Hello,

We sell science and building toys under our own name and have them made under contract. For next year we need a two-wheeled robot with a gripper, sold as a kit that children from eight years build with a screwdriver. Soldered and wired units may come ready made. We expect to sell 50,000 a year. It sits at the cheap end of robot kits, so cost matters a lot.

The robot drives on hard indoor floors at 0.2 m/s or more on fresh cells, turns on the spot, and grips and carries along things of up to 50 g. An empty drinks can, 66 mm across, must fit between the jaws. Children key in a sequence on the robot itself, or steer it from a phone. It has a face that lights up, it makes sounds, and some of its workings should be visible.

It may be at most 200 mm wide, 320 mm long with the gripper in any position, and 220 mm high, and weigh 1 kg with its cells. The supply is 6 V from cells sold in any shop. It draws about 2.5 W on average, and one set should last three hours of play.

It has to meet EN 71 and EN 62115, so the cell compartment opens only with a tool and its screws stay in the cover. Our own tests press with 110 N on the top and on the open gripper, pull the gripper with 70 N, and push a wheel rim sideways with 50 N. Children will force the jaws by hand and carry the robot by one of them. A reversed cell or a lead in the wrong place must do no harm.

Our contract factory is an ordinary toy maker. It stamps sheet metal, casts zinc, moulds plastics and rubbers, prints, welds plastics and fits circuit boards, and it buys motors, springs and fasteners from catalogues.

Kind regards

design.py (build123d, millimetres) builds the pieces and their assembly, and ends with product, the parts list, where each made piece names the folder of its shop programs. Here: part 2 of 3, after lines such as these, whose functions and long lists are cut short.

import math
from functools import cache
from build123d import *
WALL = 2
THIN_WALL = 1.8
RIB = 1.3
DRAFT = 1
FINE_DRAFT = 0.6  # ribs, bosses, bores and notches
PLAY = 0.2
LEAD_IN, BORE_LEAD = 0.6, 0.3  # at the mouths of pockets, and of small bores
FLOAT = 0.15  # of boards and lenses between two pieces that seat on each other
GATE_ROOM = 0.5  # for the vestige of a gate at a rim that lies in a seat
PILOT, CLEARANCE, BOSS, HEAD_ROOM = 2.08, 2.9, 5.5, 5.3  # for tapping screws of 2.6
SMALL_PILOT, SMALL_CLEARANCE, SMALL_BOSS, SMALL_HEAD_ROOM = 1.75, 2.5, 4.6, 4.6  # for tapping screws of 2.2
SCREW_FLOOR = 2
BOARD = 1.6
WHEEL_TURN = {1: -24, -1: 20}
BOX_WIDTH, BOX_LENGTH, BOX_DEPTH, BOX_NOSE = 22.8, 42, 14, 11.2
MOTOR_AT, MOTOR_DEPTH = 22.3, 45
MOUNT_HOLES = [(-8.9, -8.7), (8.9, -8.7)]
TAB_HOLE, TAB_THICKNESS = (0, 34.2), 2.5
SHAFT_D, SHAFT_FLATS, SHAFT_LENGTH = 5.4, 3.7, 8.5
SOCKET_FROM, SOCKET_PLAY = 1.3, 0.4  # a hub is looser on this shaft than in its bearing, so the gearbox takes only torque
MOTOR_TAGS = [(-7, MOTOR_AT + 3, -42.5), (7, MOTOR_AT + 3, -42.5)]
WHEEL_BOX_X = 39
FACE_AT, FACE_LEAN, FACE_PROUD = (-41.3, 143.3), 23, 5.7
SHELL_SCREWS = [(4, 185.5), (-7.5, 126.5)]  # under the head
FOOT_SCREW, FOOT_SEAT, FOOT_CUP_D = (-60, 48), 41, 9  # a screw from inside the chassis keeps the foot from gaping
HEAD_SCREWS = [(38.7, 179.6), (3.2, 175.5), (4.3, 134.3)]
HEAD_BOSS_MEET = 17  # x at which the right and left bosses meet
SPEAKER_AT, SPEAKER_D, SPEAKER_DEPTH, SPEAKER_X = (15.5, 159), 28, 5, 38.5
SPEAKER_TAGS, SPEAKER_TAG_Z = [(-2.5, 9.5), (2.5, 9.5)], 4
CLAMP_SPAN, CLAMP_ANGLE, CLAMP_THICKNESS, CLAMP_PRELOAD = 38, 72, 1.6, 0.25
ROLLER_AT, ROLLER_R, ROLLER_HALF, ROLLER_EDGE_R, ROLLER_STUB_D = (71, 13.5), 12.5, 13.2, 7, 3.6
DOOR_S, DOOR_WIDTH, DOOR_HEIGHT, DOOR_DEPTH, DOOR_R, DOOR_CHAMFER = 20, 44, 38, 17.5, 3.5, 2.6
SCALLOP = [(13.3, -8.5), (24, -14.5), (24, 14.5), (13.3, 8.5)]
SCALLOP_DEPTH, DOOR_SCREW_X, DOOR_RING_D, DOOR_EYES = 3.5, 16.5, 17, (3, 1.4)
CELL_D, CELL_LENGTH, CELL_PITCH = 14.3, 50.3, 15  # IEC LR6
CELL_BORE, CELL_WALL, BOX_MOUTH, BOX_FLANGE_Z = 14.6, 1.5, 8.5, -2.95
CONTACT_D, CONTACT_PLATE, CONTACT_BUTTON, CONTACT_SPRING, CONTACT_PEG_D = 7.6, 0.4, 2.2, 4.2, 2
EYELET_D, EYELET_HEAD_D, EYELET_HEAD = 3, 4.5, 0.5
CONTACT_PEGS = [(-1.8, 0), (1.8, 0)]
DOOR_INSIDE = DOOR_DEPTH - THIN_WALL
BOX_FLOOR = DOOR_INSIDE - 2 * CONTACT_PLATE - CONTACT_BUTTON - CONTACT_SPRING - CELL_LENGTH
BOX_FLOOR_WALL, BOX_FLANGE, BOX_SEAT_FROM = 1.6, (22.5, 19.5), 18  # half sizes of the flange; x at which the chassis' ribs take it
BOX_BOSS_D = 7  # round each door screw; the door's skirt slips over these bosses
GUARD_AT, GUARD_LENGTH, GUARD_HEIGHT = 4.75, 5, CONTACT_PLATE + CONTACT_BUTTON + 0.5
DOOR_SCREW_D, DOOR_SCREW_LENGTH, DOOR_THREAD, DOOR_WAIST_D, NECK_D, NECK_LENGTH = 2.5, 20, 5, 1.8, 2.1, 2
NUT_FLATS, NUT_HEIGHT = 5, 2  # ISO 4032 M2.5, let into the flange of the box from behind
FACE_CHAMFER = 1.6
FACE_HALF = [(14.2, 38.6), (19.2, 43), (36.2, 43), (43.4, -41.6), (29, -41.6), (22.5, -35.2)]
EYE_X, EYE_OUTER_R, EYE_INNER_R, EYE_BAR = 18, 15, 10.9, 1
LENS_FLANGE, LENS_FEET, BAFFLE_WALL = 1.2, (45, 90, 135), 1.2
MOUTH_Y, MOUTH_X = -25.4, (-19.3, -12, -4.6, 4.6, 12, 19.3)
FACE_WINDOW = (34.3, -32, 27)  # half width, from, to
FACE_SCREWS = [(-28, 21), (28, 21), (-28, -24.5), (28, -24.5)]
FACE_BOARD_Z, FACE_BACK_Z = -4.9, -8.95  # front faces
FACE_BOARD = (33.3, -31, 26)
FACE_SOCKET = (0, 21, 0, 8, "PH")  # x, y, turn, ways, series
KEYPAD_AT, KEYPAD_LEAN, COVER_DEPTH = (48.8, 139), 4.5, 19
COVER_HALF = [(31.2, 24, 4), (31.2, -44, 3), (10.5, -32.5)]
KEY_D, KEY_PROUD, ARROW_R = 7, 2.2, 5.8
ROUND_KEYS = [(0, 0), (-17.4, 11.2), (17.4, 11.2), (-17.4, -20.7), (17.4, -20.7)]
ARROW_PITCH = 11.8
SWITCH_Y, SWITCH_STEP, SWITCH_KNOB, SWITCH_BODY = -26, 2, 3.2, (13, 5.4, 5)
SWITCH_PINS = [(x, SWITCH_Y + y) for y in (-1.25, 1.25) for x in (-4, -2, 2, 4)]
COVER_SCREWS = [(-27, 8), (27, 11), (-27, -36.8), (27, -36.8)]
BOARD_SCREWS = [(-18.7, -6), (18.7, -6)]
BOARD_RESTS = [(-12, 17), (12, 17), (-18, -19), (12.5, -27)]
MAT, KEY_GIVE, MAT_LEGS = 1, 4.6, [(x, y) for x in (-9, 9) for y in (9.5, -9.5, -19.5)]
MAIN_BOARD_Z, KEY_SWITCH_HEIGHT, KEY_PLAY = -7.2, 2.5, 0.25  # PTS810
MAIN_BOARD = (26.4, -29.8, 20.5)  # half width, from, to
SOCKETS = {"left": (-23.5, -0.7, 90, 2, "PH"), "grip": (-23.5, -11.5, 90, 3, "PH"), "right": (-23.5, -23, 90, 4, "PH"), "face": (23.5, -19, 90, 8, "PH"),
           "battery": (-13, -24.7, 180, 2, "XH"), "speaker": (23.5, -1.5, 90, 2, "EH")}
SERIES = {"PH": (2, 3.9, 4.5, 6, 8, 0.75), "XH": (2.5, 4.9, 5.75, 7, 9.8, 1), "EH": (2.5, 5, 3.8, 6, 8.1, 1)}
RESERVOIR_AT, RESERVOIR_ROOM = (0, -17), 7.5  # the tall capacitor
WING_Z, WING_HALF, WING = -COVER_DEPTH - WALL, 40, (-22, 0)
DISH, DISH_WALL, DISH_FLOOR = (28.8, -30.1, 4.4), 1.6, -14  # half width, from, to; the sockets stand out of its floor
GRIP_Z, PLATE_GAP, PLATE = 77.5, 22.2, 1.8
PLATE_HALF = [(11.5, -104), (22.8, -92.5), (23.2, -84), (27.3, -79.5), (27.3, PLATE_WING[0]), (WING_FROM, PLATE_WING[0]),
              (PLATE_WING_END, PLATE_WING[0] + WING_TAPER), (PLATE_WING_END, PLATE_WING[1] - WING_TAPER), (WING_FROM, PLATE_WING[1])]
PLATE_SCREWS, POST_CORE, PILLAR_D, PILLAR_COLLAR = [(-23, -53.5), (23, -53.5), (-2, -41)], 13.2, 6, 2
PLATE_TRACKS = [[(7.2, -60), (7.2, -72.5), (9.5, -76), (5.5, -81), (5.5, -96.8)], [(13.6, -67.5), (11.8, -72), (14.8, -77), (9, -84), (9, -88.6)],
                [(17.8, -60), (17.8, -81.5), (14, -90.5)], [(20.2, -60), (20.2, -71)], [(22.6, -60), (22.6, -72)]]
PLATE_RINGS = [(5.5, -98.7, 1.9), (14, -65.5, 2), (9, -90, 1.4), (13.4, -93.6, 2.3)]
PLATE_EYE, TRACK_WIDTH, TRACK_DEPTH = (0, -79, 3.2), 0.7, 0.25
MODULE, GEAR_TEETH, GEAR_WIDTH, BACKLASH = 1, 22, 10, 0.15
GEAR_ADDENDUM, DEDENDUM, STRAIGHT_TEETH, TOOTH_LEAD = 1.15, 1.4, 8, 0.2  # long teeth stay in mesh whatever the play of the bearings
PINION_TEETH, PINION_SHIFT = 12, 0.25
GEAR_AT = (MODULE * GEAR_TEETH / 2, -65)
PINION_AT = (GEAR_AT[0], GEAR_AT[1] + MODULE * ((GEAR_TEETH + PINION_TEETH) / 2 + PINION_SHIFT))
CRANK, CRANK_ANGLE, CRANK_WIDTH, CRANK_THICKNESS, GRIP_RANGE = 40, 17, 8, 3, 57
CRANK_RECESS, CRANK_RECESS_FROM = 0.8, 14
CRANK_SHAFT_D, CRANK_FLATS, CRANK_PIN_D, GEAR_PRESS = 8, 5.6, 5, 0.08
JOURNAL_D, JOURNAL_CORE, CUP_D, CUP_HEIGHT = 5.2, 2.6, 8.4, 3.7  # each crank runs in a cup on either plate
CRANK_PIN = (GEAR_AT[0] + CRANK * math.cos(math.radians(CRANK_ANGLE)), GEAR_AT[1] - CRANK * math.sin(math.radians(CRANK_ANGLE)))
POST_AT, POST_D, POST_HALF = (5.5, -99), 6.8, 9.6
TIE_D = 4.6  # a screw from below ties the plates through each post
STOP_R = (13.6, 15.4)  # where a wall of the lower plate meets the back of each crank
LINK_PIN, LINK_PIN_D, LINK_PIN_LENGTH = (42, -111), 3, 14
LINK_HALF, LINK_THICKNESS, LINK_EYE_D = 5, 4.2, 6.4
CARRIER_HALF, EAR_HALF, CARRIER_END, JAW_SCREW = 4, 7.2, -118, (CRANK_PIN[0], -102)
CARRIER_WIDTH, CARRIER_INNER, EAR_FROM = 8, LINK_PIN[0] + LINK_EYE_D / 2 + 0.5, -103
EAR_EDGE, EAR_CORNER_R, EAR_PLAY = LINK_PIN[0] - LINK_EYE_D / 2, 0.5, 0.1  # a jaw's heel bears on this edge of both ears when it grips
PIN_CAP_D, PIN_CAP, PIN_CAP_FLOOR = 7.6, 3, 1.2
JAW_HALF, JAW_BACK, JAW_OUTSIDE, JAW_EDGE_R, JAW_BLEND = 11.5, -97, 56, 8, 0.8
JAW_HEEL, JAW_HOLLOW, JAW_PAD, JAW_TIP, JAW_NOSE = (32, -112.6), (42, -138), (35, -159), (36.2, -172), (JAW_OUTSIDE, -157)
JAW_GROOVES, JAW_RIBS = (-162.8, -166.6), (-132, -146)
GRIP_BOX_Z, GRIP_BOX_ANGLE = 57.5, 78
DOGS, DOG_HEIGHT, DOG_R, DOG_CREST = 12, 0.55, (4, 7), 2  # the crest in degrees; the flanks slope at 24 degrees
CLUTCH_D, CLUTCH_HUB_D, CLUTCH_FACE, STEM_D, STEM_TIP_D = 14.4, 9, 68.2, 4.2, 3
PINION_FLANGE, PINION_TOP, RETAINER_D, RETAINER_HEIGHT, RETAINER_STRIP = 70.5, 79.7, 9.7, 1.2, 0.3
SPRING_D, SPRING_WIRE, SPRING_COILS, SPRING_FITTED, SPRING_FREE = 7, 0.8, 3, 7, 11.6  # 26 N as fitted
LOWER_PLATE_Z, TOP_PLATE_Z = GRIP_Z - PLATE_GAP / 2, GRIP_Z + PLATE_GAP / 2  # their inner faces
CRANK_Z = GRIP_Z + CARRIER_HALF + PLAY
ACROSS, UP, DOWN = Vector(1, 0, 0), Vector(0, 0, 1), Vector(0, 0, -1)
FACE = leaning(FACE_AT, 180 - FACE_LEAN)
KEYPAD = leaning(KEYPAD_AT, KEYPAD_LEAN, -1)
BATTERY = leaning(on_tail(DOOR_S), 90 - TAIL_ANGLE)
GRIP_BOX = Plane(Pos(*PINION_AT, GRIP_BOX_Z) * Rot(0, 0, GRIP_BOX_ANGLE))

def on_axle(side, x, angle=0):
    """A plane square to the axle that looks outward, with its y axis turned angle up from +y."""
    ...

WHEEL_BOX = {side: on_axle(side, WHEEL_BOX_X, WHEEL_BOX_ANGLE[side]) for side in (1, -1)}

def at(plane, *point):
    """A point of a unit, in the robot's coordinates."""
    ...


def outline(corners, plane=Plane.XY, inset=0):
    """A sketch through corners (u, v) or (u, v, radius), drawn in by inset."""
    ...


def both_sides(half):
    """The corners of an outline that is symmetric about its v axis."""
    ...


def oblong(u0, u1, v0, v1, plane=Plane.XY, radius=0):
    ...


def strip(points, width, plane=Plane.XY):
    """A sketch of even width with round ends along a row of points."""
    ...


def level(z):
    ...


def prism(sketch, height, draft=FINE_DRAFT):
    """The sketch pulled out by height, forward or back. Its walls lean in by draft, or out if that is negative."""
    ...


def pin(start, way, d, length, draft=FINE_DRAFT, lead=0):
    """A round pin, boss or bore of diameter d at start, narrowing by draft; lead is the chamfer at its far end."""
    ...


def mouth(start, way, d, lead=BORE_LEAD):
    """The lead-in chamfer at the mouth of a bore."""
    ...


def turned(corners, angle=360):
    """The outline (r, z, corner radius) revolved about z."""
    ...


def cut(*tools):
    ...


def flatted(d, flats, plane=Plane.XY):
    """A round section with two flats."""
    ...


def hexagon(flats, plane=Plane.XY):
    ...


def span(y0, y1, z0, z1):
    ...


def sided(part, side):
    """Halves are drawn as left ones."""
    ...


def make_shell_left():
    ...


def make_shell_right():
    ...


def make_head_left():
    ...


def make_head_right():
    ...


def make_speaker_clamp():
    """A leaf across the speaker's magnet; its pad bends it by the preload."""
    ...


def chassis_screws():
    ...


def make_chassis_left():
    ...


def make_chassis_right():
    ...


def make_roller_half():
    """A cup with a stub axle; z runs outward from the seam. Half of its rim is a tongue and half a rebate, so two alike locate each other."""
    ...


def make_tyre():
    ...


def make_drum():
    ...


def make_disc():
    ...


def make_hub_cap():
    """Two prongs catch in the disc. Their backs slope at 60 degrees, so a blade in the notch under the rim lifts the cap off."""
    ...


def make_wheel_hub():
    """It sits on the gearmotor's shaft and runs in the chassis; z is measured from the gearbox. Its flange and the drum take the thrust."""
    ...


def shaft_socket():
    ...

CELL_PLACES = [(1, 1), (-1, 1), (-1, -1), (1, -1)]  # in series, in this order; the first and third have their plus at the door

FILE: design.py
def four_cells(d, plane, more=0):
    with BuildSketch(plane) as sketch:
        with GridLocations(CELL_PITCH, CELL_PITCH, 2, 2):
            Circle(d / 2)
        Rectangle(CELL_PITCH + 8 + more, 9)
        Rectangle(9, CELL_PITCH + 8 + more)
    return sketch.sketch


def plus_guards(cells, floor, way, turn):
    """Two ribs beside the plus contact of each of these cells."""
    with BuildSketch(level(floor)) as ribs:
        with Locations(*[Pos(x * CELL_PITCH / 2, y * CELL_PITCH / 2) * Rot(0, 0, turn) for x, y in cells]), GridLocations(2 * GUARD_AT, 0, 2, 1):
            Rectangle(RIB, GUARD_LENGTH)
    return prism(ribs.sketch, way.Z * GUARD_HEIGHT)


def make_battery_box():
    flange, bottom, slope = BOX_FLANGE_Z, BOX_FLOOR - BOX_FLOOR_WALL, 2 * math.tan(math.radians(FINE_DRAFT))
    grow = (BOX_MOUTH - BOX_FLOOR) * slope
    screws = [(-DOOR_SCREW_X, 0), (DOOR_SCREW_X, 0)]
    with BuildPart() as box:
        waist = four_cells(CELL_BORE + (flange - BOX_FLOOR) * slope + 2 * CELL_WALL, level(flange), 2 * CELL_WALL)
        add([prism(waist, bottom - flange), prism(waist, BOX_MOUTH - flange)])
        extrude(oblong(-BOX_FLANGE[0], BOX_FLANGE[0], -BOX_FLANGE[1], BOX_FLANGE[1], level(flange), 3), -WALL)
        add(prism(strip(screws, BOX_BOSS_D, level(flange)), BOX_MOUTH - flange))
        cut(prism(four_cells(CELL_BORE + grow, level(BOX_MOUTH)), BOX_FLOOR - BOX_MOUTH))
        for x, y in screws:
            cut(pin((x, y, flange), UP, CLEARANCE, BOX_MOUTH - flange, -FINE_DRAFT), mouth((x, y, BOX_MOUTH), DOWN, CLEARANCE + 0.3, 0.4))
            cut(prism(hexagon(NUT_FLATS - 0.06, Plane((x, y, flange), x_dir=(0, 1, 0), z_dir=UP)), bottom - flange, -FINE_DRAFT))
        add([pin((y - CELL_PITCH / 2, x, BOX_FLOOR), UP, CONTACT_PEG_D, 2, 0, 0.3) for x, y in CONTACT_PEGS])
        add(plus_guards(CELL_PLACES[1::2], BOX_FLOOR, UP, 0))
        cut(*[pin((CELL_PITCH / 2, y, BOX_FLOOR), DOWN, EYELET_D + 0.1, 2, 0) for y in (-CELL_PITCH / 2, CELL_PITCH / 2)])
    return box.part


def door_skin(inset=0):
    with BuildPart() as skin:
        w, h = DOOR_WIDTH / 2 - inset, DOOR_HEIGHT / 2 - inset
        add(prism(oblong(-w, w, -h, h, radius=DOOR_R - inset / 2), DOOR_DEPTH - inset))
        chamfer(skin.edges().group_by(Axis.Z)[-1], DOOR_CHAMFER - inset * 0.6)
        floor = level(DOOR_DEPTH - SCALLOP_DEPTH - inset)
        for way in (1, -1):
            cut(prism(outline([(way * x, y) for x, y in SCALLOP], floor, -inset * 0.8), SCALLOP_DEPTH + 1, -8))
    return skin.part


def make_battery_door():
    floor = DOOR_DEPTH - SCALLOP_DEPTH
    with BuildPart() as door:
        add(door_skin())
        cut(door_skin(THIN_WALL))
        for x in (-DOOR_SCREW_X, DOOR_SCREW_X):
            add(pin((x, 0, BOX_MOUTH), UP, BOSS, floor - 1 - BOX_MOUTH, -FINE_DRAFT))
            cut(pin((x, 0, BOX_MOUTH), UP, CLEARANCE, floor - NECK_LENGTH - BOX_MOUTH, 0), pin((x, 0, floor), DOWN, NECK_D, NECK_LENGTH, 0))
        add(plus_guards(CELL_PLACES[::2], DOOR_INSIDE, DOWN, 90))
        add([pin((x, y + row, DOOR_INSIDE), DOWN, CONTACT_PEG_D, 2, 0, 0.3) for x, y in CONTACT_PEGS for row in (-CELL_PITCH / 2, CELL_PITCH / 2)])
        with BuildSketch(level(DOOR_DEPTH)):
            Circle(DOOR_RING_D / 2)
            Circle(DOOR_RING_D / 2 - 1.2, mode=Mode.SUBTRACT)
            Rectangle(DOOR_RING_D + 1, 1, mode=Mode.SUBTRACT)
            Rectangle(1, DOOR_RING_D + 1, mode=Mode.SUBTRACT)
            for r in DOOR_EYES:
                Circle(r)
                Circle(r - TRACK_WIDTH, mode=Mode.SUBTRACT)
        extrude(amount=-TRACK_DEPTH, mode=Mode.SUBTRACT)
    return door.part


def contact_spring(x):
    """A conical coil on a contact plate, which the cell has pressed down."""
    coil = Edge.make_helix(1, CONTACT_SPRING, 3.3, (x, 0, CONTACT_PLATE - 0.05), angle=-22)
    return Solid.sweep(Face(Wire.make_circle(0.3, Plane(coil @ 0, z_dir=coil % 0))), coil, is_frenet=True)


def contact_button(x):
    return Solid.make_cone(3.2, 2.4, CONTACT_BUTTON, Plane((x, 0, CONTACT_PLATE)))


def make_bridge_contact():
    """Bought: a plate with a spring for a minus pole, a button for a plus pole and two barbed holes."""
    with BuildPart() as contact:
        with BuildSketch():
            Rectangle(CELL_PITCH, 6)
            with GridLocations(CELL_PITCH, 0, 2, 1):
                Circle(CONTACT_D / 2)
        extrude(amount=CONTACT_PLATE)
        add([pin((*peg, 0), UP, CONTACT_PEG_D + 0.8, 1.6, 0) for peg in CONTACT_PEGS])
        cut(*[pin((*peg, 0), UP, CONTACT_PEG_D - 0.08, 1.6, 0) for peg in CONTACT_PEGS])
        add([contact_spring(-CELL_PITCH / 2), contact_button(CELL_PITCH / 2)])
    return contact.part


def terminal(pole):
    """Bought: a plate whose eyelet is rolled over behind the floor of the box and takes the lead."""
    with BuildPart() as contact:
        add([pin((0, 0, 0), UP, CONTACT_D, CONTACT_PLATE, 0), pin((0, 0, 0), DOWN, EYELET_D, BOX_FLOOR_WALL, 0), pole(0)])
        add(pin((0, 0, -BOX_FLOOR_WALL), DOWN, EYELET_HEAD_D, EYELET_HEAD, 0, 0.3))
    return contact.part


def make_plus_terminal():
    return terminal(contact_button)


def make_minus_terminal():
    return terminal(contact_spring)


def make_cell():
    r, shoulder = CELL_D / 2, CELL_LENGTH - 1.2
    return turned([(0, 0), (r, 0, 0.4), (r, shoulder, 0.4), (2.55, shoulder), (2.55, CELL_LENGTH), (0, CELL_LENGTH)])


# ---------------------------------------------------------------- face
def eye_arc(r0, r1, bar, plane=Plane.XY):
    """The upper half of a ring, less the bar that splits the eye."""
    with BuildSketch(plane) as sketch:
        Circle(r1)
        Circle(r0, mode=Mode.SUBTRACT)
        with Locations((0, bar / 2)):
            Rectangle(3 * r1, 2 * r1, align=(Align.CENTER, Align.MIN), mode=Mode.INTERSECT)
    return sketch.sketch


def eye_places(z=0):
    return [Pos(x, 0, z) * Rot(0, 0, turn) for x in (-EYE_X, EYE_X) for turn in (0, 180)]


@cache
def face_skin():
    with BuildPart() as skin:
        add(prism(outline(both_sides(FACE_HALF), level(-FACE_PROUD)), FACE_PROUD, DRAFT))
        chamfer(skin.edges().group_by(Axis.Z)[-1], FACE_CHAMFER)
    return skin.part


def make_face_plate():
    baffle = EYE_OUTER_R + LENS_FLANGE + GATE_ROOM
    with BuildPart() as plate:
        add(face_skin())
        with BuildPart(mode=Mode.SUBTRACT) as room:
            add(prism(outline(both_sides(FACE_HALF), level(-FACE_PROUD), THIN_WALL), FACE_PROUD - THIN_WALL, DRAFT))
            chamfer(room.edges().group_by(Axis.Z)[-1], 0.6)
        # light baffles round and across each eye; the board lies on them
        with BuildSketch(level(-THIN_WALL)) as baffles:
            with Locations((-EYE_X, 0), (EYE_X, 0)):
                Circle(baffle + BAFFLE_WALL)
            Rectangle(5, 14)
            with Locations((-EYE_X, 0), (EYE_X, 0)):
                Circle(baffle, mode=Mode.SUBTRACT)
            Rectangle(2 * (EYE_X + baffle + 0.5), EYE_BAR)
        add(prism(baffles.sketch, FACE_BOARD_Z + THIN_WALL, 0))
        add([pin((*screw, -THIN_WALL), DOWN, BOSS, -THIN_WALL - FACE_BACK_Z) for screw in FACE_SCREWS])
        cut(*[pin((*screw, FACE_BACK_Z), UP, PILOT, 7) for screw in FACE_SCREWS])
        with Locations(*eye_places(-THIN_WALL)):
            add(prism(eye_arc(EYE_INNER_R, EYE_OUTER_R, EYE_BAR), THIN_WALL, 0), mode=Mode.SUBTRACT)
        with Locations(*[(x, MOUTH_Y) for x in MOUTH_X]):
            CounterSinkHole(1.6, 2.2, THIN_WALL, 90)
        cut(turned([(0.5, 0), (0.5, -0.5), (1.4, -0.5), (1.6, 0)]).moved(Pos(0, 2, 0)))  # dimple between the eyes
    return plate.part


def make_eye_lens():
    """One arc of an eye; its flange lies behind the face plate and its feet stand on the board."""
    flange = -THIN_WALL - LENS_FLANGE
    with BuildPart() as lens:
        add(prism(eye_arc(EYE_INNER_R + 0.1, EYE_OUTER_R - 0.1, EYE_BAR + PLAY, level(-THIN_WALL)), THIN_WALL + 0.4, 0))
        chamfer(lens.edges().group_by(Axis.Z)[-1], 0.4)
        extrude(eye_arc(EYE_INNER_R - LENS_FLANGE, EYE_OUTER_R + LENS_FLANGE, EYE_BAR + PLAY, level(flange)), LENS_FLANGE)
        with Locations((0, 0, flange)), PolarLocations((EYE_INNER_R + EYE_OUTER_R) / 2, len(LENS_FEET), LENS_FEET[0], LENS_FEET[-1] - LENS_FEET[0], endpoint=True):
            Cylinder(0.9, flange - FACE_BOARD_Z - FLOAT, align=(Align.CENTER, Align.CENTER, Align.MAX))
    return lens.part


def socket_pins(x, y, turn, ways, series):
    along = Vector(1, 0).rotate(Axis.Z, turn) * SERIES[series][0]
    return [tuple(Vector(x, y) + along * (k - (ways - 1) / 2))[:2] for k in range(ways)]


def socket_holes(*place):
    return SERIES[place[-1]][-1], socket_pins(*place)


def socket_size(ways, series):
    """Length, width, height, and height with the plug."""
    pitch, ends, *sizes, _ = SERIES[series]
    return pitch * (ways - 1) + ends, *sizes


def lamp_pins(x):
    return [(x, MOUTH_Y - 1.27), (x, MOUTH_Y + 1.27)]


def bare_board(edge, holes):
    with BuildPart() as board:
        extrude(edge, BOARD)
        for d, places in holes:
            with Locations(*[(*place, BOARD) for place in places]):
                Hole(d / 2)
    return board.part


def face_board_edge():
    half, low, high = FACE_BOARD
    with BuildSketch() as edge:
        add(oblong(-half, half, low, high, radius=2))
        with Locations(*FACE_SCREWS):
            Circle(BOSS / 2 + 0.15, mode=Mode.SUBTRACT)
    return edge.sketch


def make_face_board():
    return bare_board(face_board_edge(), [(0.9, [p for x in MOUTH_X for p in lamp_pins(x)]), socket_holes(*FACE_SOCKET)])


def make_face_back():
    """Its rim holds the board and fills the shell's window; its flange lies behind the shell."""
    half, low, high = FACE_WINDOW
    rim = FACE_BOARD_Z - BOARD - FLOAT
    with BuildPart() as back:
        extrude(oblong(-half - 3.5, half + 3.5, low - 3, high + 3, level(FACE_BACK_Z), 3), -THIN_WALL)
        edge = oblong(-half + PLAY, half - PLAY, low, high, level(FACE_BACK_Z), 1)
        extrude(edge - oblong(-half + 2, half - 2, low + 1.8, high - 1.8, level(FACE_BACK_Z)), rim - FACE_BACK_Z)
        with BuildSketch(level(FACE_BACK_Z)):
            with Locations(*FACE_SCREWS):
                Circle(CLEARANCE / 2)
            with Locations((FACE_SOCKET[0], FACE_SOCKET[1] - 0.5)):
                RectangleRounded(22, 8.5, 1)
        extrude(amount=-THIN_WALL, mode=Mode.SUBTRACT)
    return back.part


def make_mouth_lamp():
    """Bought: a 3 mm lamp with its leads clipped."""
    with BuildPart() as lamp:
        add(turned([(0, 0), (1.9, 0), (1.9, 1), (1.5, 1), (1.5, 5.3, 1.45), (0, 5.3)]))
        add([pin((0, y, 0), DOWN, 0.6, BOARD + 1, 0) for y in (-1.27, 1.27)])
    return lamp.part


# ---------------------------------------------------------------- keypad
ARROWS = [(0, ARROW_PITCH), (-ARROW_PITCH, 0), (0, -ARROW_PITCH), (ARROW_PITCH, 0)]


def key_faces(grow, plane):
    with BuildSketch(plane) as keys:
        with Locations(*ROUND_KEYS):
            Circle(KEY_D / 2 + grow)
        with PolarLocations(ARROW_PITCH, len(ARROWS)):
            add(outline([(*tuple(Vector(ARROW_R + 2 * grow, 0).rotate(Axis.Z, turn))[:2], 1.3 + grow) for turn in (0, 120, 240)]))
    return keys.sketch


@cache
def cover_skin():
    with BuildPart() as skin:
        add(prism(outline(both_sides(COVER_HALF), level(-COVER_DEPTH)), COVER_DEPTH - 0.8))
        add(prism(outline(both_sides(COVER_HALF), level(-0.8), 1.3), 0.8, 0))
    return skin.part


def make_keypad_cover():
    slot = (2 * SWITCH_STEP + SWITCH_KNOB + 2, SWITCH_KNOB + 0.5)
    with BuildPart() as cover:
        add(cover_skin())
        cut(prism(outline(both_sides(COVER_HALF), level(-COVER_DEPTH), WALL), COVER_DEPTH - THIN_WALL))
        extrude(key_faces(1.2, Plane.XY), 0.6)
        extrude(oblong(-7.5, 7.5, SWITCH_Y - 3.3, SWITCH_Y + 3.3, radius=0.6), 0.6)
        add([pin((*screw, -THIN_WALL), DOWN, BOSS + 0.4, COVER_DEPTH - THIN_WALL) for screw in COVER_SCREWS])
        add([pin((side * 28.5, -39.2, -THIN_WALL), DOWN, 3.8, COVER_DEPTH - THIN_WALL) for side in (1, -1)])  # they fill the tips
        add([pin((*screw, -THIN_WALL), DOWN, SMALL_BOSS, -THIN_WALL - MAIN_BOARD_Z) for screw in BOARD_SCREWS])
        cut(*[pin((*screw, -COVER_DEPTH), UP, PILOT, COVER_DEPTH - WALL) for screw in COVER_SCREWS])
        cut(*[pin((*screw, MAIN_BOARD_Z), UP, SMALL_PILOT, 5.7) for screw in BOARD_SCREWS])
        extrude(key_faces(PLAY, level(-THIN_WALL)), THIN_WALL + 0.6, mode=Mode.SUBTRACT)
        extrude(oblong(-slot[0] / 2, slot[0] / 2, SWITCH_Y - slot[1] / 2, SWITCH_Y + slot[1] / 2, level(-THIN_WALL)), THIN_WALL + 0.6, mode=Mode.SUBTRACT)
    return cover.part


def make_key_mat():
    """Nine keys on one sheet; each has a stem that stands on its switch."""
    under = -THIN_WALL - MAT
    with BuildPart() as mat:
        with BuildSketch(level(under)):
            add(outline(both_sides([(22.5, 17.5, 2), (22.5, -25.7, 2), (10.5, -25.7), (8, -21.8)])))
            with Locations(*BOARD_SCREWS):
                Circle(SMALL_BOSS / 2 + 0.1, mode=Mode.SUBTRACT)
        extrude(amount=MAT)
        add(prism(key_faces(0, level(-THIN_WALL)), THIN_WALL + KEY_PROUD, DRAFT))
        fillet(mat.edges().group_by(Axis.Z)[-1], 0.5)
        add([pin((*key, under), DOWN, 2.6, under - MAIN_BOARD_Z - KEY_SWITCH_HEIGHT - KEY_PLAY, DRAFT) for key in ROUND_KEYS + ARROWS])
        add([pin((*leg, under), DOWN, 2.4, under - MAIN_BOARD_Z, DRAFT) for leg in MAT_LEGS])
    return mat.part


def main_board_edge():
    half, low, high = MAIN_BOARD
    with BuildSketch() as edge:
        add(oblong(-half, half, low, high, radius=1.5))
        with Locations(*COVER_SCREWS):
            Circle(BOSS / 2 + 0.6, mode=Mode.SUBTRACT)
    return edge.sketch


def make_main_board():
    return bare_board(main_board_edge(), [(SMALL_CLEARANCE, BOARD_SCREWS), (0.9, SWITCH_PINS), *[socket_holes(*place) for place in SOCKETS.values()]])

def make_keypad_back():
    """A lid on the cover's whole rim, with wings that lie in the head. It is dished down to the sockets, so a finger reaches each plug."""
    rim, board, (half, low, high) = level(-COVER_DEPTH), MAIN_BOARD_Z - BOARD - FLOAT, DISH
    with BuildPart() as back:
        extrude(outline(both_sides(COVER_HALF[:2]), rim), -WALL)
        extrude(oblong(-WING_HALF, WING_HALF, *WING, level(WING_Z), 1), -WALL)
        add(prism(oblong(-half, half, low, high, rim, 2), DISH_FLOOR + DISH_WALL + COVER_DEPTH))
        cut(prism(oblong(-half + DISH_WALL, half - DISH_WALL, low + DISH_WALL, high - DISH_WALL, level(DISH_FLOOR), 0.5), WING_Z - WALL - DISH_FLOOR, -FINE_DRAFT))
        for x, y in BOARD_RESTS:
            foot = DISH_FLOOR + DISH_WALL if y < high else -COVER_DEPTH
            add(pin((x, y, foot), UP, 3.4, board - foot))
        cut(*[pin((*screw, WING_Z), UP, CLEARANCE + 0.1, WALL, 0) for screw in COVER_SCREWS])
        with BuildSketch(level(DISH_FLOOR)):
            for x, y, turn, ways, series in SOCKETS.values():
                length, width, *_ = socket_size(ways, series)
                with Locations((x, y)):
                    Rectangle(length + 0.6, width + 1.6, turn)
            with Locations(RESERVOIR_AT):
                Circle(RESERVOIR_ROOM / 2)
        extrude(amount=DISH_WALL, mode=Mode.SUBTRACT)
        extrude(oblong(-0.25, 0.25, COVER_HALF[1][1], COVER_HALF[2][1], rim), -TRACK_DEPTH, mode=Mode.SUBTRACT)  # the line of the centre seam
    return back.part


def make_switch_body():
    """Bought: the case of a slide switch with two poles and three places."""
    length, width, height = SWITCH_BODY
    with BuildPart() as body:
        Box(length, width, height, align=(Align.CENTER, Align.CENTER, Align.MIN))
        with Locations((0, 0, 1.5)):
            Box(2 * SWITCH_STEP + 7, width - 1, height - 2, align=(Align.CENTER, Align.CENTER, Align.MIN), mode=Mode.SUBTRACT)
            Box(2 * SWITCH_STEP + SWITCH_KNOB + 0.2, SWITCH_KNOB + 0.1, height, align=(Align.CENTER, Align.CENTER, Align.MIN), mode=Mode.SUBTRACT)
        add([pin((x, y - SWITCH_Y, 0), DOWN, 0.6, BOARD + 1, 0) for x, y in SWITCH_PINS])
    return body.part


def make_switch_slider():
    _, width, height = SWITCH_BODY
    with BuildPart() as slider:
        with Locations((0, 0, 1.55)):
            Box(7, width - 1.1, height - 2.1, align=(Align.CENTER, Align.CENTER, Align.MIN))
            Box(SWITCH_KNOB, SWITCH_KNOB, KEY_PROUD - MAIN_BOARD_Z - 1.55, align=(Align.CENTER, Align.CENTER, Align.MIN))
        with Locations((0, 0, KEY_PROUD - MAIN_BOARD_Z)), GridLocations(SWITCH_KNOB / 4, 0, 3, 1):  # the knob is ribbed
            Box(0.3, SWITCH_KNOB, 0.6, mode=Mode.SUBTRACT)
    return slider.part


def socket(ways, series):
    """Bought: JST, upright; the slot in its wall keys the plug."""
    length, width, height, _ = socket_size(ways, series)
    with BuildPart() as body:
        extrude(oblong(-length / 2, length / 2, -width / 2, width / 2), height)
        extrude(oblong(-length / 2 + 0.5, length / 2 - 0.5, -width / 2 + 0.5, width / 2 - 0.5, level(1.5)), height, mode=Mode.SUBTRACT)
        extrude(oblong(-0.6, 0.6, 1, width, level(2.5)), height, mode=Mode.SUBTRACT)
        add([pin((*place, 0), DOWN, 0.6, BOARD + 1, 0) for place in socket_pins(0, 0, 0, ways, series)])
    return body.part


def plug(ways, series):
    length, width, _, height = socket_size(ways, series)
    with BuildPart() as body:
        extrude(oblong(-length / 2 + 0.48, length / 2 - 0.48, -width / 2 + 0.48, width / 2 - 0.48, level(1.5)), height - 1.5)
        extrude(oblong(-0.5, 0.5, 1, width / 2, level(2.7)), height - 2.7)
        extrude(oblong(-length / 2, length / 2, -width / 2, width / 2, level(height - 1)), 1)
    return body.part


def make_small_socket():
    return socket(*SOCKETS["left"][3:])


def make_small_plug():
    return plug(*SOCKETS["left"][3:])


def make_grip_socket():
    return socket(*SOCKETS["grip"][3:])


def make_grip_plug():
    return plug(*SOCKETS["grip"][3:])


def make_right_socket():
    return socket(*SOCKETS["right"][3:])


def make_right_plug():
    return plug(*SOCKETS["right"][3:])


def make_wide_socket():
    return socket(*SOCKETS["face"][3:])


def make_wide_plug():
    return plug(*SOCKETS["face"][3:])


def make_supply_socket():
    return socket(*SOCKETS["battery"][3:])


def make_supply_plug():
    return plug(*SOCKETS["battery"][3:])


def make_sound_socket():
    return socket(*SOCKETS["speaker"][3:])


def make_sound_plug():
    return plug(*SOCKETS["speaker"][3:])


def make_speaker():
    """Bought; its front is at z = 0."""
    r = SPEAKER_D / 2
    with BuildPart() as speaker:
        add(turned([(0, 0.8), (r - 1.5, 0.8), (r - 1.5, 0), (r, 0), (r, 2), (r - 2, 2.6), (7, 3), (7, SPEAKER_DEPTH), (0, SPEAKER_DEPTH)]))
        add([pin((*tag, SPEAKER_TAG_Z), DOWN, 2, 2, 0) for tag in SPEAKER_TAGS])
    return speaker.part


# ---------------------------------------------------------------- gearmotors and screws, all bought
def make_gearmotor_case():
    half = BOX_WIDTH / 2
    with BuildPart() as case:
        extrude(oblong(-half, half, -BOX_NOSE, BOX_LENGTH - BOX_NOSE, radius=2.4), -BOX_DEPTH)
        extrude(strip([(0, 25), TAB_HOLE], 4.2), -TAB_THICKNESS)
        add(pin((0, BOX_NOSE, 0), UP, 3.8, 2, 0))
        cradle = level(-BOX_DEPTH).shift_origin((0, MOTOR_AT, -BOX_DEPTH))
        extrude(flatted(BOX_WIDTH, 17, cradle), -13)
        extrude(strip([(0, -12), (0, 12)], 5, cradle), -8)
        extrude(flatted(20, 15, cradle), -27)  # the can of the 130 motor
        add(pin((0, MOTOR_AT, -BOX_DEPTH), DOWN, 10, MOTOR_DEPTH - BOX_DEPTH - 1, 0))
        add(pin((0, MOTOR_AT, -BOX_DEPTH), DOWN, 2, MOTOR_DEPTH - BOX_DEPTH, 0))
        add([Solid.make_box(0.4, 2, 2.5, Plane((x - 0.2, y - 1, z - 0.5))) for x, y, z in MOTOR_TAGS])
        cut(*[pin((*hole, 0), DOWN, SMALL_CLEARANCE, BOX_DEPTH, 0) for hole in MOUNT_HOLES], pin((*TAB_HOLE, 0), DOWN, 2.1, TAB_THICKNESS, 0))
        cut(pin((0, 0, 0), DOWN, SHAFT_D + 0.1, BOX_DEPTH - 1, 0))
    return case.part


def make_gearmotor_shaft():
    with BuildPart() as shaft:
        add(pin((0, 0, 0.5), DOWN, SHAFT_D, BOX_DEPTH - 0.55, 0))
        extrude(flatted(SHAFT_D - 0.02, SHAFT_FLATS, level(0.5)), SHAFT_LENGTH - 0.5)
        chamfer(shaft.edges().group_by(Axis.Z)[-1], 0.3)
        cut(pin((0, 0, SHAFT_LENGTH), DOWN, 2, 7, 0))
    return shaft.part


def pan_screw(d, length, head_d, head, point):
    with BuildPart() as screw:
        add(turned([(0, -length), (d * (0.1 if point > 1 else 0.38), -length), (d / 2, point - length), (d / 2, 0), (head_d / 2, 0),
                    (head_d / 2, head, head / 2), (0, head)]))
        with BuildSketch(level(head)):
            Rectangle(d * 1.1, d / 4)
            Rectangle(d / 4, d * 1.1)
        extrude(amount=-head * 0.6, mode=Mode.SUBTRACT)
    return screw.part


def tapping_screw(d, length):
    return pan_screw(d, length, 1.9 * d, 0.83 * d, 0.8 * d)


def make_short_screw():
    return tapping_screw(2.6, 8)


def make_long_screw():
    return tapping_screw(2.6, 12)


def make_small_screw():
    return tapping_screw(2.2, 6.5)


def make_jaw_screw():
    return tapping_screw(2.2, 16)


def make_motor_screw():
    return tapping_screw(2.2, 19)


def make_door_screw():
    """A captive screw: only its end is threaded."""
    thread = DOOR_THREAD - DOOR_SCREW_LENGTH
    with BuildPart() as screw:
        add(pan_screw(DOOR_SCREW_D, DOOR_SCREW_LENGTH, 5, 2.1, 0.3))
        cut(turned(span(DOOR_WAIST_D / 2, DOOR_SCREW_D, thread, 0)))
    return screw.part


def make_door_nut():
    with BuildPart() as nut:
        extrude(hexagon(NUT_FLATS), NUT_HEIGHT)
        r = NUT_FLATS / 2
        add(turned([(DOOR_SCREW_D / 2, 0), (r, 0), (r + 0.5, 0.4), (r + 0.5, NUT_HEIGHT - 0.4), (r, NUT_HEIGHT), (DOOR_SCREW_D / 2, NUT_HEIGHT)]), mode=Mode.INTERSECT)
    return nut.part


# ---------------------------------------------------------------- gripper
def gripper_plate(way):
    """What both plates share; z = 0 is the inner face, and way points at the other plate."""
    seat = PLATE_GAP / 2 - POST_HALF - PLAY
    with BuildPart() as plate:
        extrude(outline(both_sides(PLATE_HALF)), -way.Z * PLATE)
        for x, y in both_sides([POST_AT]):
            add([pin((x, y, 0), way, POST_D, seat, 0), pin((x, y, seat * way.Z), way, TIE_D, PLATE_GAP / 2 - seat, lead=0.2)])
        for x, y in both_sides([GEAR_AT]):
            rim = (x, y, CUP_HEIGHT * way.Z)
            add(pin(rim, -way, CUP_D, CUP_HEIGHT, -FINE_DRAFT))
            cut(pin(rim, -way, JOURNAL_D + PLAY, CUP_HEIGHT), mouth(rim, -way, JOURNAL_D + PLAY))
    return plate.part


def plate_tracks(z):
    """The pattern of tracks and rings in a plate's outer face."""
    with BuildSketch(level(z)) as pattern:
        for track in PLATE_TRACKS:
            add(strip(track, TRACK_WIDTH))
        mirror(about=Plane.YZ)
        for x, y, r in (PLATE_EYE, *both_sides(PLATE_RINGS)):
            with Locations((x, y)):
                Circle(r + TRACK_WIDTH / 2)
                Circle(r - TRACK_WIDTH / 2, mode=Mode.SUBTRACT)
    return pattern.sketch


def grip_mounts():
    return [at(GRIP_BOX, *hole, 0)[:2] for hole in (*MOUNT_HOLES, TAB_HOLE)]


def make_lower_plate():
    drop, crank_top = LOWER_PLATE_Z - GRIP_BOX_Z, CRANK_Z + CRANK_THICKNESS - LOWER_PLATE_Z
    nose = [tuple(Vector(r, CRANK_WIDTH / 2).rotate(Axis.Z, -CRANK_ANGLE) + Vector(GEAR_AT))[:2] for r in STOP_R]
    x, y = PLATE_SCREWS[1]
    stop = [*nose, (nose[1][0], y + 1), (x, y + 1), (nose[0][0], y - PILLAR_D)]
    with BuildPart() as plate:
        add(gripper_plate(UP))
        extrude(plate_tracks(-PLATE), TRACK_DEPTH, mode=Mode.SUBTRACT)
        pillar, middle = (pin((*screw, 0), UP, PILLAR_D, PLATE_GAP, lead=BORE_LEAD) for screw in PLATE_SCREWS[1:])
        # two walls, end on to the cranks and backed by the pillars, end the opening; the gears are timed with both cranks laid against them
        wall = prism(outline(stop, level(crank_top)), -crank_top, -FINE_DRAFT)
        add([wall, pillar, sided(wall, -1), sided(pillar, -1), middle])
        add([pin((*mount, -TRACK_DEPTH), DOWN, SMALL_BOSS, drop - TRACK_DEPTH) for mount in grip_mounts()[:2]])
        add([pin((*grip_mounts()[2], -PLATE), DOWN, 3.6, drop - PLATE), pin((*grip_mounts()[2], -drop), DOWN, 1.9, TAB_THICKNESS, 0, 0.3)])
        cut(*[pin((*screw, PLATE_GAP), DOWN, PILOT, 10) for screw in PLATE_SCREWS])
        cut(*[pin((*screw, -PLATE), UP, 3.3, PLATE + POST_CORE) for screw in PLATE_SCREWS])
        cut(*[pin((*mount, -drop), UP, SMALL_PILOT, 7) for mount in grip_mounts()[:2]])
        cut(pin((*PINION_AT, 0), DOWN, CLUTCH_HUB_D + PLAY, PLATE, 0), mouth((*PINION_AT, 0), DOWN, CLUTCH_HUB_D + PLAY))
        for post in both_sides([POST_AT]):
            cut(pin((*post, 0), DOWN, SMALL_HEAD_ROOM, PLATE, 0), pin((*post, 0), UP, SMALL_CLEARANCE + 0.1, PLATE_GAP / 2))
    return plate.part


def make_top_plate():
    bore = PILLAR_D - 2 * (PLATE_GAP - PILLAR_COLLAR) * math.tan(math.radians(FINE_DRAFT)) + PLAY / 2
    with BuildPart() as plate:
        add(gripper_plate(DOWN))
        for screw in PLATE_SCREWS[:2]:  # two collars find the pillars
            rim = (*screw, -PILLAR_COLLAR)
            add(pin(rim, UP, bore + 2 * RIB, PILLAR_COLLAR, 0))
            cut(pin(rim, UP, bore, PILLAR_COLLAR, 0), mouth(rim, UP, bore, 0.4))
        cut(*[pin((*post, -PLATE_GAP / 2), UP, SMALL_PILOT, PLATE_GAP / 2 - 1) for post in both_sides([POST_AT])])
        with Locations(*[(*screw, PLATE) for screw in PLATE_SCREWS]):
            Hole(CLEARANCE / 2)
        rim = (*PINION_AT, PINION_TOP + SPRING_FITTED + RETAINER_HEIGHT + 0.3 - TOP_PLATE_Z)
        add(pin(rim, UP, 7, PLATE, 0))
        cut(pin(rim, UP, STEM_TIP_D + PLAY, 2 * PLATE, 0), mouth(rim, UP, STEM_TIP_D + PLAY))
        extrude(plate_tracks(PLATE), -TRACK_DEPTH, mode=Mode.SUBTRACT)
    return plate.part


def gear_face(teeth, z, thin=0, shift=0, addendum=1, turn=0):
    """Involute teeth of 20 degrees; thin comes off each flank."""
    pitch, pressure = MODULE * teeth / 2, math.radians(20)
    base, root, tip = pitch * math.cos(pressure), pitch - MODULE * (DEDENDUM - shift) - thin, pitch + MODULE * (addendum + shift) - thin
    thickness = MODULE * (math.pi / 2 + 2 * shift * math.tan(pressure)) - BACKLASH - 2 * thin

    def flank(r, k, way):
        roll = math.acos(min(base / r, 1))
        half = thickness / (2 * pitch) + math.tan(pressure) - pressure - math.tan(roll) + roll
        return Vector(r, 0).rotate(Axis.Z, turn + 360 * k / teeth + way * math.degrees(half))

    with BuildSketch(level(z)) as face:
        with BuildLine():
            for k in range(teeth):
                for way in (-1, 1):
                    ThreePointArc(flank(base, k, way), flank((base + tip) / 2, k, way), flank(tip, k, way))
                    Line(flank(root, k, way), flank(base, k, way))
                Line(flank(tip, k, -1), flank(tip, k, 1))
                Line(flank(root, k, 1), flank(root, k + 1, -1))
        make_face()
    return face.sketch


def toothed(teeth, low, top, **form):
    """Straight teeth, whose upper ends taper so that the mating gear finds its way in."""
    return Solid.make_loft([gear_face(teeth, z, thin, **form).wire() for z, thin in ((low, 0), (low + STRAIGHT_TEETH, 0), (top, TOOTH_LEAD))], ruled=True)


def make_gear():
    """z = 0 is the middle of the gripper. The teeth stand a quarter pitch off the flats, so one gear serves both sides."""
    top, end = CRANK_Z - GRIP_Z, CUP_HEIGHT + PLAY - PLATE_GAP / 2
    low = top - GEAR_WIDTH
    with BuildPart() as gear:
        add(toothed(GEAR_TEETH, low, top, addendum=GEAR_ADDENDUM, turn=90 / GEAR_TEETH))
        add(pin((0, 0, low), DOWN, CRANK_SHAFT_D + 2.8, low - end))
        cut(turned([(5.5, top), (8, top), (7.85, low + WALL), (5.65, low + WALL)]))
        cut(prism(flatted(CRANK_SHAFT_D - 0.02 - GEAR_PRESS, CRANK_FLATS - GEAR_PRESS, level(top)), end - top))
    return gear.part


def make_crank():
    """Along x from its shaft; z = 0 is the middle of the gripper."""
    under, ends = CRANK_Z - GRIP_Z, [(0, 0), (CRANK, 0)]
    top, shoulder, end = under + CRANK_THICKNESS, PLATE_GAP / 2 - CUP_HEIGHT - PLAY, PLATE_GAP / 2 - PLAY
    with BuildPart() as crank:
        add(prism(flatted(CRANK_SHAFT_D - 0.02, CRANK_FLATS, level(under)), -under - shoulder))
        chamfer(crank.edges().group_by(Axis.Z)[0], 0.3, 0.08)
        extrude(strip(ends, CRANK_WIDTH, level(under)), CRANK_THICKNESS)
        extrude(strip([(CRANK_RECESS_FROM, 0), (CRANK, 0)], CRANK_WIDTH - 2.6, level(top)), -CRANK_RECESS, mode=Mode.SUBTRACT)
        add(pin((19.5, 0, top - CRANK_RECESS), UP, 2.4, 0.4, 0))
        add([pin((0, 0, top), UP, JOURNAL_D, end - top, lead=0.4), pin((0, 0, -shoulder), DOWN, JOURNAL_D, end - shoulder, lead=0.4)])
        add(pin((CRANK, 0, under), DOWN, CRANK_PIN_D, 2 * under, lead=0.3))
        cut(pin((0, 0, end), DOWN, JOURNAL_CORE, end - under), pin((0, 0, -end), UP, JOURNAL_CORE, end + under))
        cut(pin((CRANK, 0, -under), UP, SMALL_PILOT, 2 * under))
    return crank.part


def make_pin_cap():
    r, bore = PIN_CAP_D / 2, SMALL_HEAD_ROOM / 2
    return turned([(SMALL_CLEARANCE / 2, 0), (r, 0), (r, -PIN_CAP, 0.5), (bore, -PIN_CAP), (bore, -PIN_CAP_FLOOR), (SMALL_CLEARANCE / 2, -PIN_CAP_FLOOR)])


def make_guide_link():
    """Along x from its post; both halves are alike."""
    length = math.dist(POST_AT, LINK_PIN)
    with BuildPart() as link:
        add(prism(oblong(0, length, -LINK_THICKNESS / 2, LINK_THICKNESS / 2), LINK_HALF))
        add([pin((0, 0, 0), UP, POST_D, POST_HALF), pin((length, 0, 0), UP, LINK_EYE_D, LINK_HALF)])
        cut(prism(strip([(5.5, 0), (length - 5.3, 0)], 1.7, level(LINK_HALF)), 1 - LINK_HALF))
        cut(*[pin((x, 0, z), DOWN, d + PLAY, z) for x, z, d in ((0, POST_HALF, TIE_D), (length, LINK_HALF, LINK_PIN_D + 0.1))])
        cut(mouth((0, 0, POST_HALF), DOWN, TIE_D + PLAY), mouth((length, 0, LINK_HALF), DOWN, LINK_PIN_D + 0.3))
        mirror(about=Plane.XY)
    return link.part


def make_link_pin():
    """Bought: a dowel pin."""
    with BuildPart() as dowel:
        Cylinder(LINK_PIN_D / 2, LINK_PIN_LENGTH, align=(Align.CENTER, Align.CENTER, Align.MIN))
        chamfer(dowel.edges().filter_by(GeomType.CIRCLE), 0.3)
    return dowel.part


def ear_room(side=1, upper=True):
    """The room between the seam and the ear, where the guide link swings."""
    room = prism(oblong(LINK_PIN[0] - 6, CARRIER_INNER + 0.15, CARRIER_END - 2, EAR_FROM + 0.2), (LINK_HALF + PLAY) * (1 if upper else -1))
    return sided(room, side)


def carrier_half(side, upper):
    """Drawn as the upper left half, on its seam; the steel pin of the guide link is tight in the upper ear and slides into the lower."""
    x, ear = CRANK_PIN[0], LINK_HALF + PLAY
    inner, outer, block = CARRIER_INNER, x + CARRIER_WIDTH / 2, JAW_BACK - 1
    dowel = (x, (CRANK_PIN[1] + block) / 2 - 1.5)
    with BuildPart() as half:
        with BuildSketch() as bar:
            add(strip([CRANK_PIN, (x, CRANK_PIN[1] - 1)], CARRIER_WIDTH))
            add(outline([(x - CARRIER_WIDTH / 2, CRANK_PIN[1] - 1), (inner, block), (inner, CARRIER_END), (outer, CARRIER_END), (outer, CRANK_PIN[1] - 1)]))
        add(prism(bar.sketch, CARRIER_HALF))
        add(prism(oblong(inner, outer, CARRIER_END, block), EAR_HALF))
        extrude(outline([(inner + 1, EAR_FROM), (inner, EAR_FROM), (EAR_EDGE, -109, 3), (EAR_EDGE, CARRIER_END + 0.15, EAR_CORNER_R),
                         (inner + 1, CARRIER_END + 0.15)], level(ear)), EAR_HALF - ear)
        cut(ear_room())
        cut(pin((*LINK_PIN, ear), UP, LINK_PIN_D + (-0.05 if upper else 0.05), EAR_HALF - ear, 0))
        for y0, y1, depth in ((dowel[1] + 2.5, CRANK_PIN[1] - 4.3, CARRIER_HALF), (JAW_SCREW[1] + 2.8, dowel[1] - 2.5, CARRIER_HALF),
                              (CARRIER_END + 1.5, JAW_SCREW[1] - 2.8, EAR_HALF)):
            cut(prism(oblong(inner + 1.5, outer - 1.5, y0, y1), depth - 1.6))
        cut(pin((*CRANK_PIN, 0), UP, CRANK_PIN_D + PLAY, CARRIER_HALF, -FINE_DRAFT))
        cut(pin((*JAW_SCREW, 0), UP, SMALL_PILOT if upper else SMALL_CLEARANCE + 0.1, EAR_HALF))
        if upper:
            cut(pin((*dowel, 0), UP, 2.3, 2.6, 0))
        else:
            add(pin((*dowel, 0), DOWN, 2.2, 2.3, 0, 0.3))
            mirror(about=Plane.XY, mode=Mode.REPLACE)
    return sided(half.part, side)


def make_carrier_top_left():
    return carrier_half(1, True)


def make_carrier_top_right():
    return carrier_half(-1, True)


def make_carrier_bottom_left():
    return carrier_half(1, False)


def make_carrier_bottom_right():
    return carrier_half(-1, False)


def jaw_plan():
    with BuildSketch() as plan:
        with BuildLine():
            ThreePointArc(JAW_HEEL, JAW_HOLLOW, JAW_PAD)
            Polyline(JAW_PAD, JAW_TIP, (JAW_TIP[0] + 1.8, JAW_TIP[1]), JAW_NOSE, (JAW_OUTSIDE, JAW_BACK), (JAW_HEEL[0] + 1.5, JAW_BACK),
                     (JAW_HEEL[0], JAW_BACK - 2), JAW_HEEL)
        make_face()
    return plan.sketch


def jaw_flank(inset=0):
    """The rounded outer side of a jaw, with the draft of its two halves."""
    x, z, lean = JAW_OUTSIDE - inset, JAW_HALF - inset, (JAW_HALF - inset) * math.tan(math.radians(DRAFT))
    foot = [(0, -JAW_HALF - 1), (x - lean, -JAW_HALF - 1)] if inset else [(0, -z), (x - lean, -z, JAW_EDGE_R)]
    with BuildPart() as flank:
        extrude(outline([*foot, (x, 0), (x - lean, z, JAW_EDGE_R - inset), (0, z)], Plane.XZ), 200, both=True)
    return flank.part


def jaw_slot():
    """The room for the carrier and the guide link, which a side core forms from behind. Its end is a socket that keeps the jaw from turning on its screw."""
    outer, end, inner = CRANK_PIN[0] + CARRIER_WIDTH / 2 + 0.15, CARRIER_END - 0.15, EAR_EDGE - EAR_PLAY
    lead = JAW_HEEL[1] - LEAD_IN
    socket_wall = [(inner - LEAD_IN, JAW_HEEL[1]), (inner - (lead - end + 1) * math.tan(math.radians(FINE_DRAFT)), lead), (inner, end - 1)]
    with BuildPart() as slot:
        add(prism(oblong(20, outer, -EAR_HALF - 0.1, EAR_HALF + 0.1, Plane.XZ.offset(-end)), end - JAW_BACK - 30, -FINE_DRAFT))
        extrude(outline([(19, -107), (JAW_HEEL[0], JAW_HEEL[1] + 2), *socket_wall, (19, end - 1)]), 10, both=True, mode=Mode.SUBTRACT)
    return slot.part


def jaw(side):
    """z = 0 is the middle of the gripper. It is cored out from below."""
    with BuildPart() as part:
        add(prism(jaw_plan(), JAW_HALF))
        fillet([edge for edge in part.edges() if (edge @ 0.5).Z > 0.1], JAW_BLEND)
        mirror(about=Plane.XY)
        add(jaw_flank(), mode=Mode.INTERSECT)
        with BuildPart(mode=Mode.SUBTRACT):
            with BuildSketch(level(-JAW_HALF)) as room:
                add(jaw_plan())
                offset(amount=-2.3, kind=Kind.INTERSECTION)
                add(oblong(0, JAW_OUTSIDE - 3.2, -180, CARRIER_END - 2.2), mode=Mode.INTERSECT)
                with Locations(*[(JAW_OUTSIDE, y) for y in JAW_RIBS]):
                    Rectangle(60, RIB, mode=Mode.SUBTRACT)
            add(prism(room.sketch, 2 * JAW_HALF - WALL))
            add(jaw_flank(WALL), mode=Mode.INTERSECT)
        for y in JAW_GROOVES:
            x = JAW_PAD[0] + (JAW_TIP[0] - JAW_PAD[0]) * (y - JAW_PAD[1]) / (JAW_TIP[1] - JAW_PAD[1])
            cut(*[prism(outline([(x + 0.7, y), (x - 0.7, y + 1.9), (x - 0.7, y - 1.9)]), way * JAW_HALF, -FINE_DRAFT) for way in (1, -1)])
        cut(jaw_slot())
        cut(pin((*JAW_SCREW, 2 - JAW_HALF), DOWN, SMALL_HEAD_ROOM, 3, 0), pin((*JAW_SCREW, -JAW_HALF), UP, SMALL_CLEARANCE, 5, 0))
    return sided(part.part, side)


def make_jaw_left():
    return jaw(1)


def make_jaw_right():
    return jaw(-1)


def dogs(z, way):
    """A crown of ridges with a flank to either side and open ends. Two such crowns mesh all round, and ride over each other when the jaws are forced."""
    foot = 180 / DOGS - DOG_CREST / 2
    profile = [(-foot, 0), (foot, 0), (DOG_CREST / 2, DOG_HEIGHT), (-DOG_CREST / 2, DOG_HEIGHT)]
    ends = [Wire.make_polygon([(r, r * math.tan(math.radians(angle)), z + rise * way.Z) for angle, rise in profile])
            for r in (DOG_R[0], DOG_R[1] * math.cos(math.radians(foot)))]
    with BuildPart() as crown:
        with PolarLocations(0, DOGS, 0 if way == UP else 180 / DOGS):
            add(Solid.make_loft(ends, ruled=True))
    return crown.part


def make_clutch_hub():
    """It sits on the gearmotor's shaft and runs in both plates; z is measured from the gearbox. The retainer stops on the step of its stem."""
    flange, face, end, r = LOWER_PLATE_Z + 0.05 - GRIP_BOX_Z, CLUTCH_FACE - GRIP_BOX_Z, TOP_PLATE_Z + PLATE - GRIP_BOX_Z, CLUTCH_HUB_D / 2
    step = PINION_TOP + SPRING_FITTED + RETAINER_HEIGHT / 2 - GRIP_BOX_Z
    with BuildPart() as hub:
        add(turned([(0, SOCKET_FROM), (r - 0.4, SOCKET_FROM), (r - 0.09, SOCKET_FROM + 0.3), (r, flange), (CLUTCH_D / 2, flange), (CLUTCH_D / 2, face), (0, face)]))
        add([dogs(face, UP), pin((0, 0, face), UP, STEM_D, step - face), pin((0, 0, step), UP, STEM_TIP_D, end - step, lead=0.4)])
        cut(shaft_socket(), mouth((0, 0, SOCKET_FROM), UP, SHAFT_D + SOCKET_PLAY), pin((0, 0, SHAFT_LENGTH), UP, 1.8, 12))
    return hub.part


def make_pinion():
    face, flange, top = CLUTCH_FACE + DOG_HEIGHT - GRIP_BOX_Z, PINION_FLANGE - GRIP_BOX_Z, PINION_TOP - GRIP_BOX_Z
    with BuildPart() as pinion:
        add([pin((0, 0, face), UP, CLUTCH_D + 0.4, flange - face, 2 * DRAFT), dogs(face, DOWN)])
        add(toothed(PINION_TEETH, flange, top, shift=PINION_SHIFT, turn=PINION_TURN))
        cut(pin((0, 0, face), UP, STEM_D + PLAY, top - face), mouth((0, 0, face), UP, STEM_D + PLAY))
    return pinion.part


# the pinion's teeth are set so that one of them stands in a gap of the left gear
PINION_TURN = (-90 - GRIP_BOX_ANGLE - (90 / GEAR_TEETH - CRANK_ANGLE + 180 / GEAR_TEETH - 90) * GEAR_TEETH / PINION_TEETH) % (360 / PINION_TEETH)


def make_clutch_spring():
    r = SPRING_D / 2
    return turned([(r - SPRING_WIRE, 0), (r, 0), (r, SPRING_FITTED), (r - SPRING_WIRE, SPRING_FITTED)])


def make_clutch_retainer():
    bite, knee = STEM_TIP_D / 2 - 0.03, SPRING_D / 2 - SPRING_WIRE
    return turned([(bite, RETAINER_HEIGHT - RETAINER_STRIP), (knee, 0), (RETAINER_D / 2, 0), (RETAINER_D / 2, RETAINER_STRIP),
                   (knee + 0.1, RETAINER_STRIP), (bite, RETAINER_HEIGHT)])


# ---------------------------------------------------------------- assembly
def placed(plane, x=0, y=0, z=0, turn=0, flip=False):
    """A place in a unit; flip turns the piece to look along -z."""
    return Location(plane) * Pos(x, y, z) * Rot(0, 0, turn) * Rot(180 * flip, 0, 0)


def driven(point, way):
    """The place of a screw whose head bears at point."""
    return Location(Plane(point, z_dir=-way))


def upright(side, point, angle=0):
    """A place in the gripper, for the left side or mirrored for the right."""
    return Pos(side * point[0], point[1], GRIP_Z) * Rot(0, 0, angle if side > 0 else 180 - angle)


def copies(name, count):
    return [f"{name}-{k + 1}" for k in range(count)]


def put(names, way=None, travel=30):
    step = {"put": names if isinstance(names, list) else [names]}
    return step if way is None else {**step, "from": list(way), "travel": travel}


def group(name, *steps):
    return {"group": name, "steps": list(steps)}


def made(folder, material, finish):
    return {"folder": folder, "material": material, "finish": finish}


def hinge(name, on, moves, point, axis, **more):
    return {"name": name, "type": "hinge", "on": on, "moves": moves, "at": list(point), "axis": list(axis), **more}


def wire(colour, d, *points):
    """A lead through points (place, direction); none crosses a joint."""
    return {"d": d, "finish": f"{colour} plastic", "through": [["body", list(place), list(way)] for place, way in points]}


if __name__ == "__main__":
    sides = (1, -1)
    short_screw, long_screw, small_screw, motor_screw = make_short_screw(), make_long_screw(), make_small_screw(), make_motor_screw()
    motor_case, motor_shaft = make_gearmotor_case(), make_gearmotor_shaft()
    tyre, drum, disc, hub_cap, wheel_hub = make_tyre(), make_drum(), make_disc(), make_hub_cap(), make_wheel_hub()
    roller_half, cell, bridge, door_screw, door_nut = make_roller_half(), make_cell(), make_bridge_contact(), make_door_screw(), make_door_nut()
    lens, lamp = make_eye_lens(), make_mouth_lamp()
    wide_socket, wide_plug = make_wide_socket(), make_wide_plug()
    gear, crank, guide_link, link_pin, pin_cap, jaw_screw = make_gear(), make_crank(), make_guide_link(), make_link_pin(), make_pin_cap(), make_jaw_screw()

    axle_places = [Location(on_axle(side, WHEEL_BOX_X, WHEEL_TURN[side] + 90)) for side in sides]
    roller_axis = Plane((0, *ROLLER_AT), z_dir=ACROSS)
    speaker_seat = Plane((-SPEAKER_X, *SPEAKER_AT), x_dir=Vector(0, 1, 0).rotate(Axis.X, CLAMP_ANGLE), z_dir=ACROSS)
    main_under, face_under = MAIN_BOARD_Z - BOARD, FACE_BOARD_Z - BOARD
    sockets = {name: placed(KEYPAD, x, y, main_under, turn, True) for name, (x, y, turn, *_) in SOCKETS.items()}
    wide_places = [sockets["face"], placed(FACE, *FACE_SOCKET[:2], face_under, FACE_SOCKET[2], True)]
    row, on_spring = CELL_PITCH / 2, CONTACT_PLATE + CONTACT_SPRING
    cell_places = [placed(BATTERY, x * row, y * row, DOOR_INSIDE - on_spring if k % 2 else BOX_FLOOR + on_spring, flip=k % 2)
                   for k, (x, y) in enumerate(CELL_PLACES)]

    bridge_places = [placed(BATTERY, -row, 0, BOX_FLOOR, 90), placed(BATTERY, 0, row, DOOR_INSIDE, 0, True), placed(BATTERY, 0, -row, DOOR_INSIDE, 180, True)]
    link_angle = math.degrees(math.atan2(LINK_PIN[1] - POST_AT[1], LINK_PIN[0] - POST_AT[0]))
    pin_end = GRIP_Z - CRANK_Z

    assembly = Compound(children=[
        Location() * make_chassis_left(),  # Chassis left-1
        Location() * make_chassis_right(),  # Chassis right-1
        *[driven((-SCREW_FLOOR, *screw), ACROSS) * short_screw for screw in chassis_screws()],  # Chassis screw
        Location() * make_shell_left(),  # Shell left-1
        Location() * make_shell_right(),  # Shell right-1
        *[driven((-WALL, *screw), ACROSS) * short_screw for screw in SHELL_SCREWS],  # Shell screw
        *[driven((side * (FOOT_SEAT - SCREW_FLOOR), *FOOT_SCREW), ACROSS * side) * short_screw for side in sides],  # Foot screw
        Location() * make_head_left(),  # Head left-1
        Location() * make_head_right(),  # Head right-1
        *[driven((HEAD_BOSS_MEET - SCREW_FLOOR, *screw), ACROSS) * short_screw for screw in HEAD_SCREWS],  # Head screw
        placed(speaker_seat) * make_speaker(),  # Speaker-1
        placed(speaker_seat, z=SPEAKER_DEPTH) * make_speaker_clamp(),  # Speaker clamp-1
        *[placed(speaker_seat, side * CLAMP_SPAN / 2, 0, SPEAKER_DEPTH + CLAMP_THICKNESS) * short_screw for side in sides],  # Clamp screw
        *[placed(WHEEL_BOX[side]) * motor_case for side in sides],  # Wheel gearmotor
        *[place * motor_shaft for place in axle_places],  # Wheel gearmotor shaft
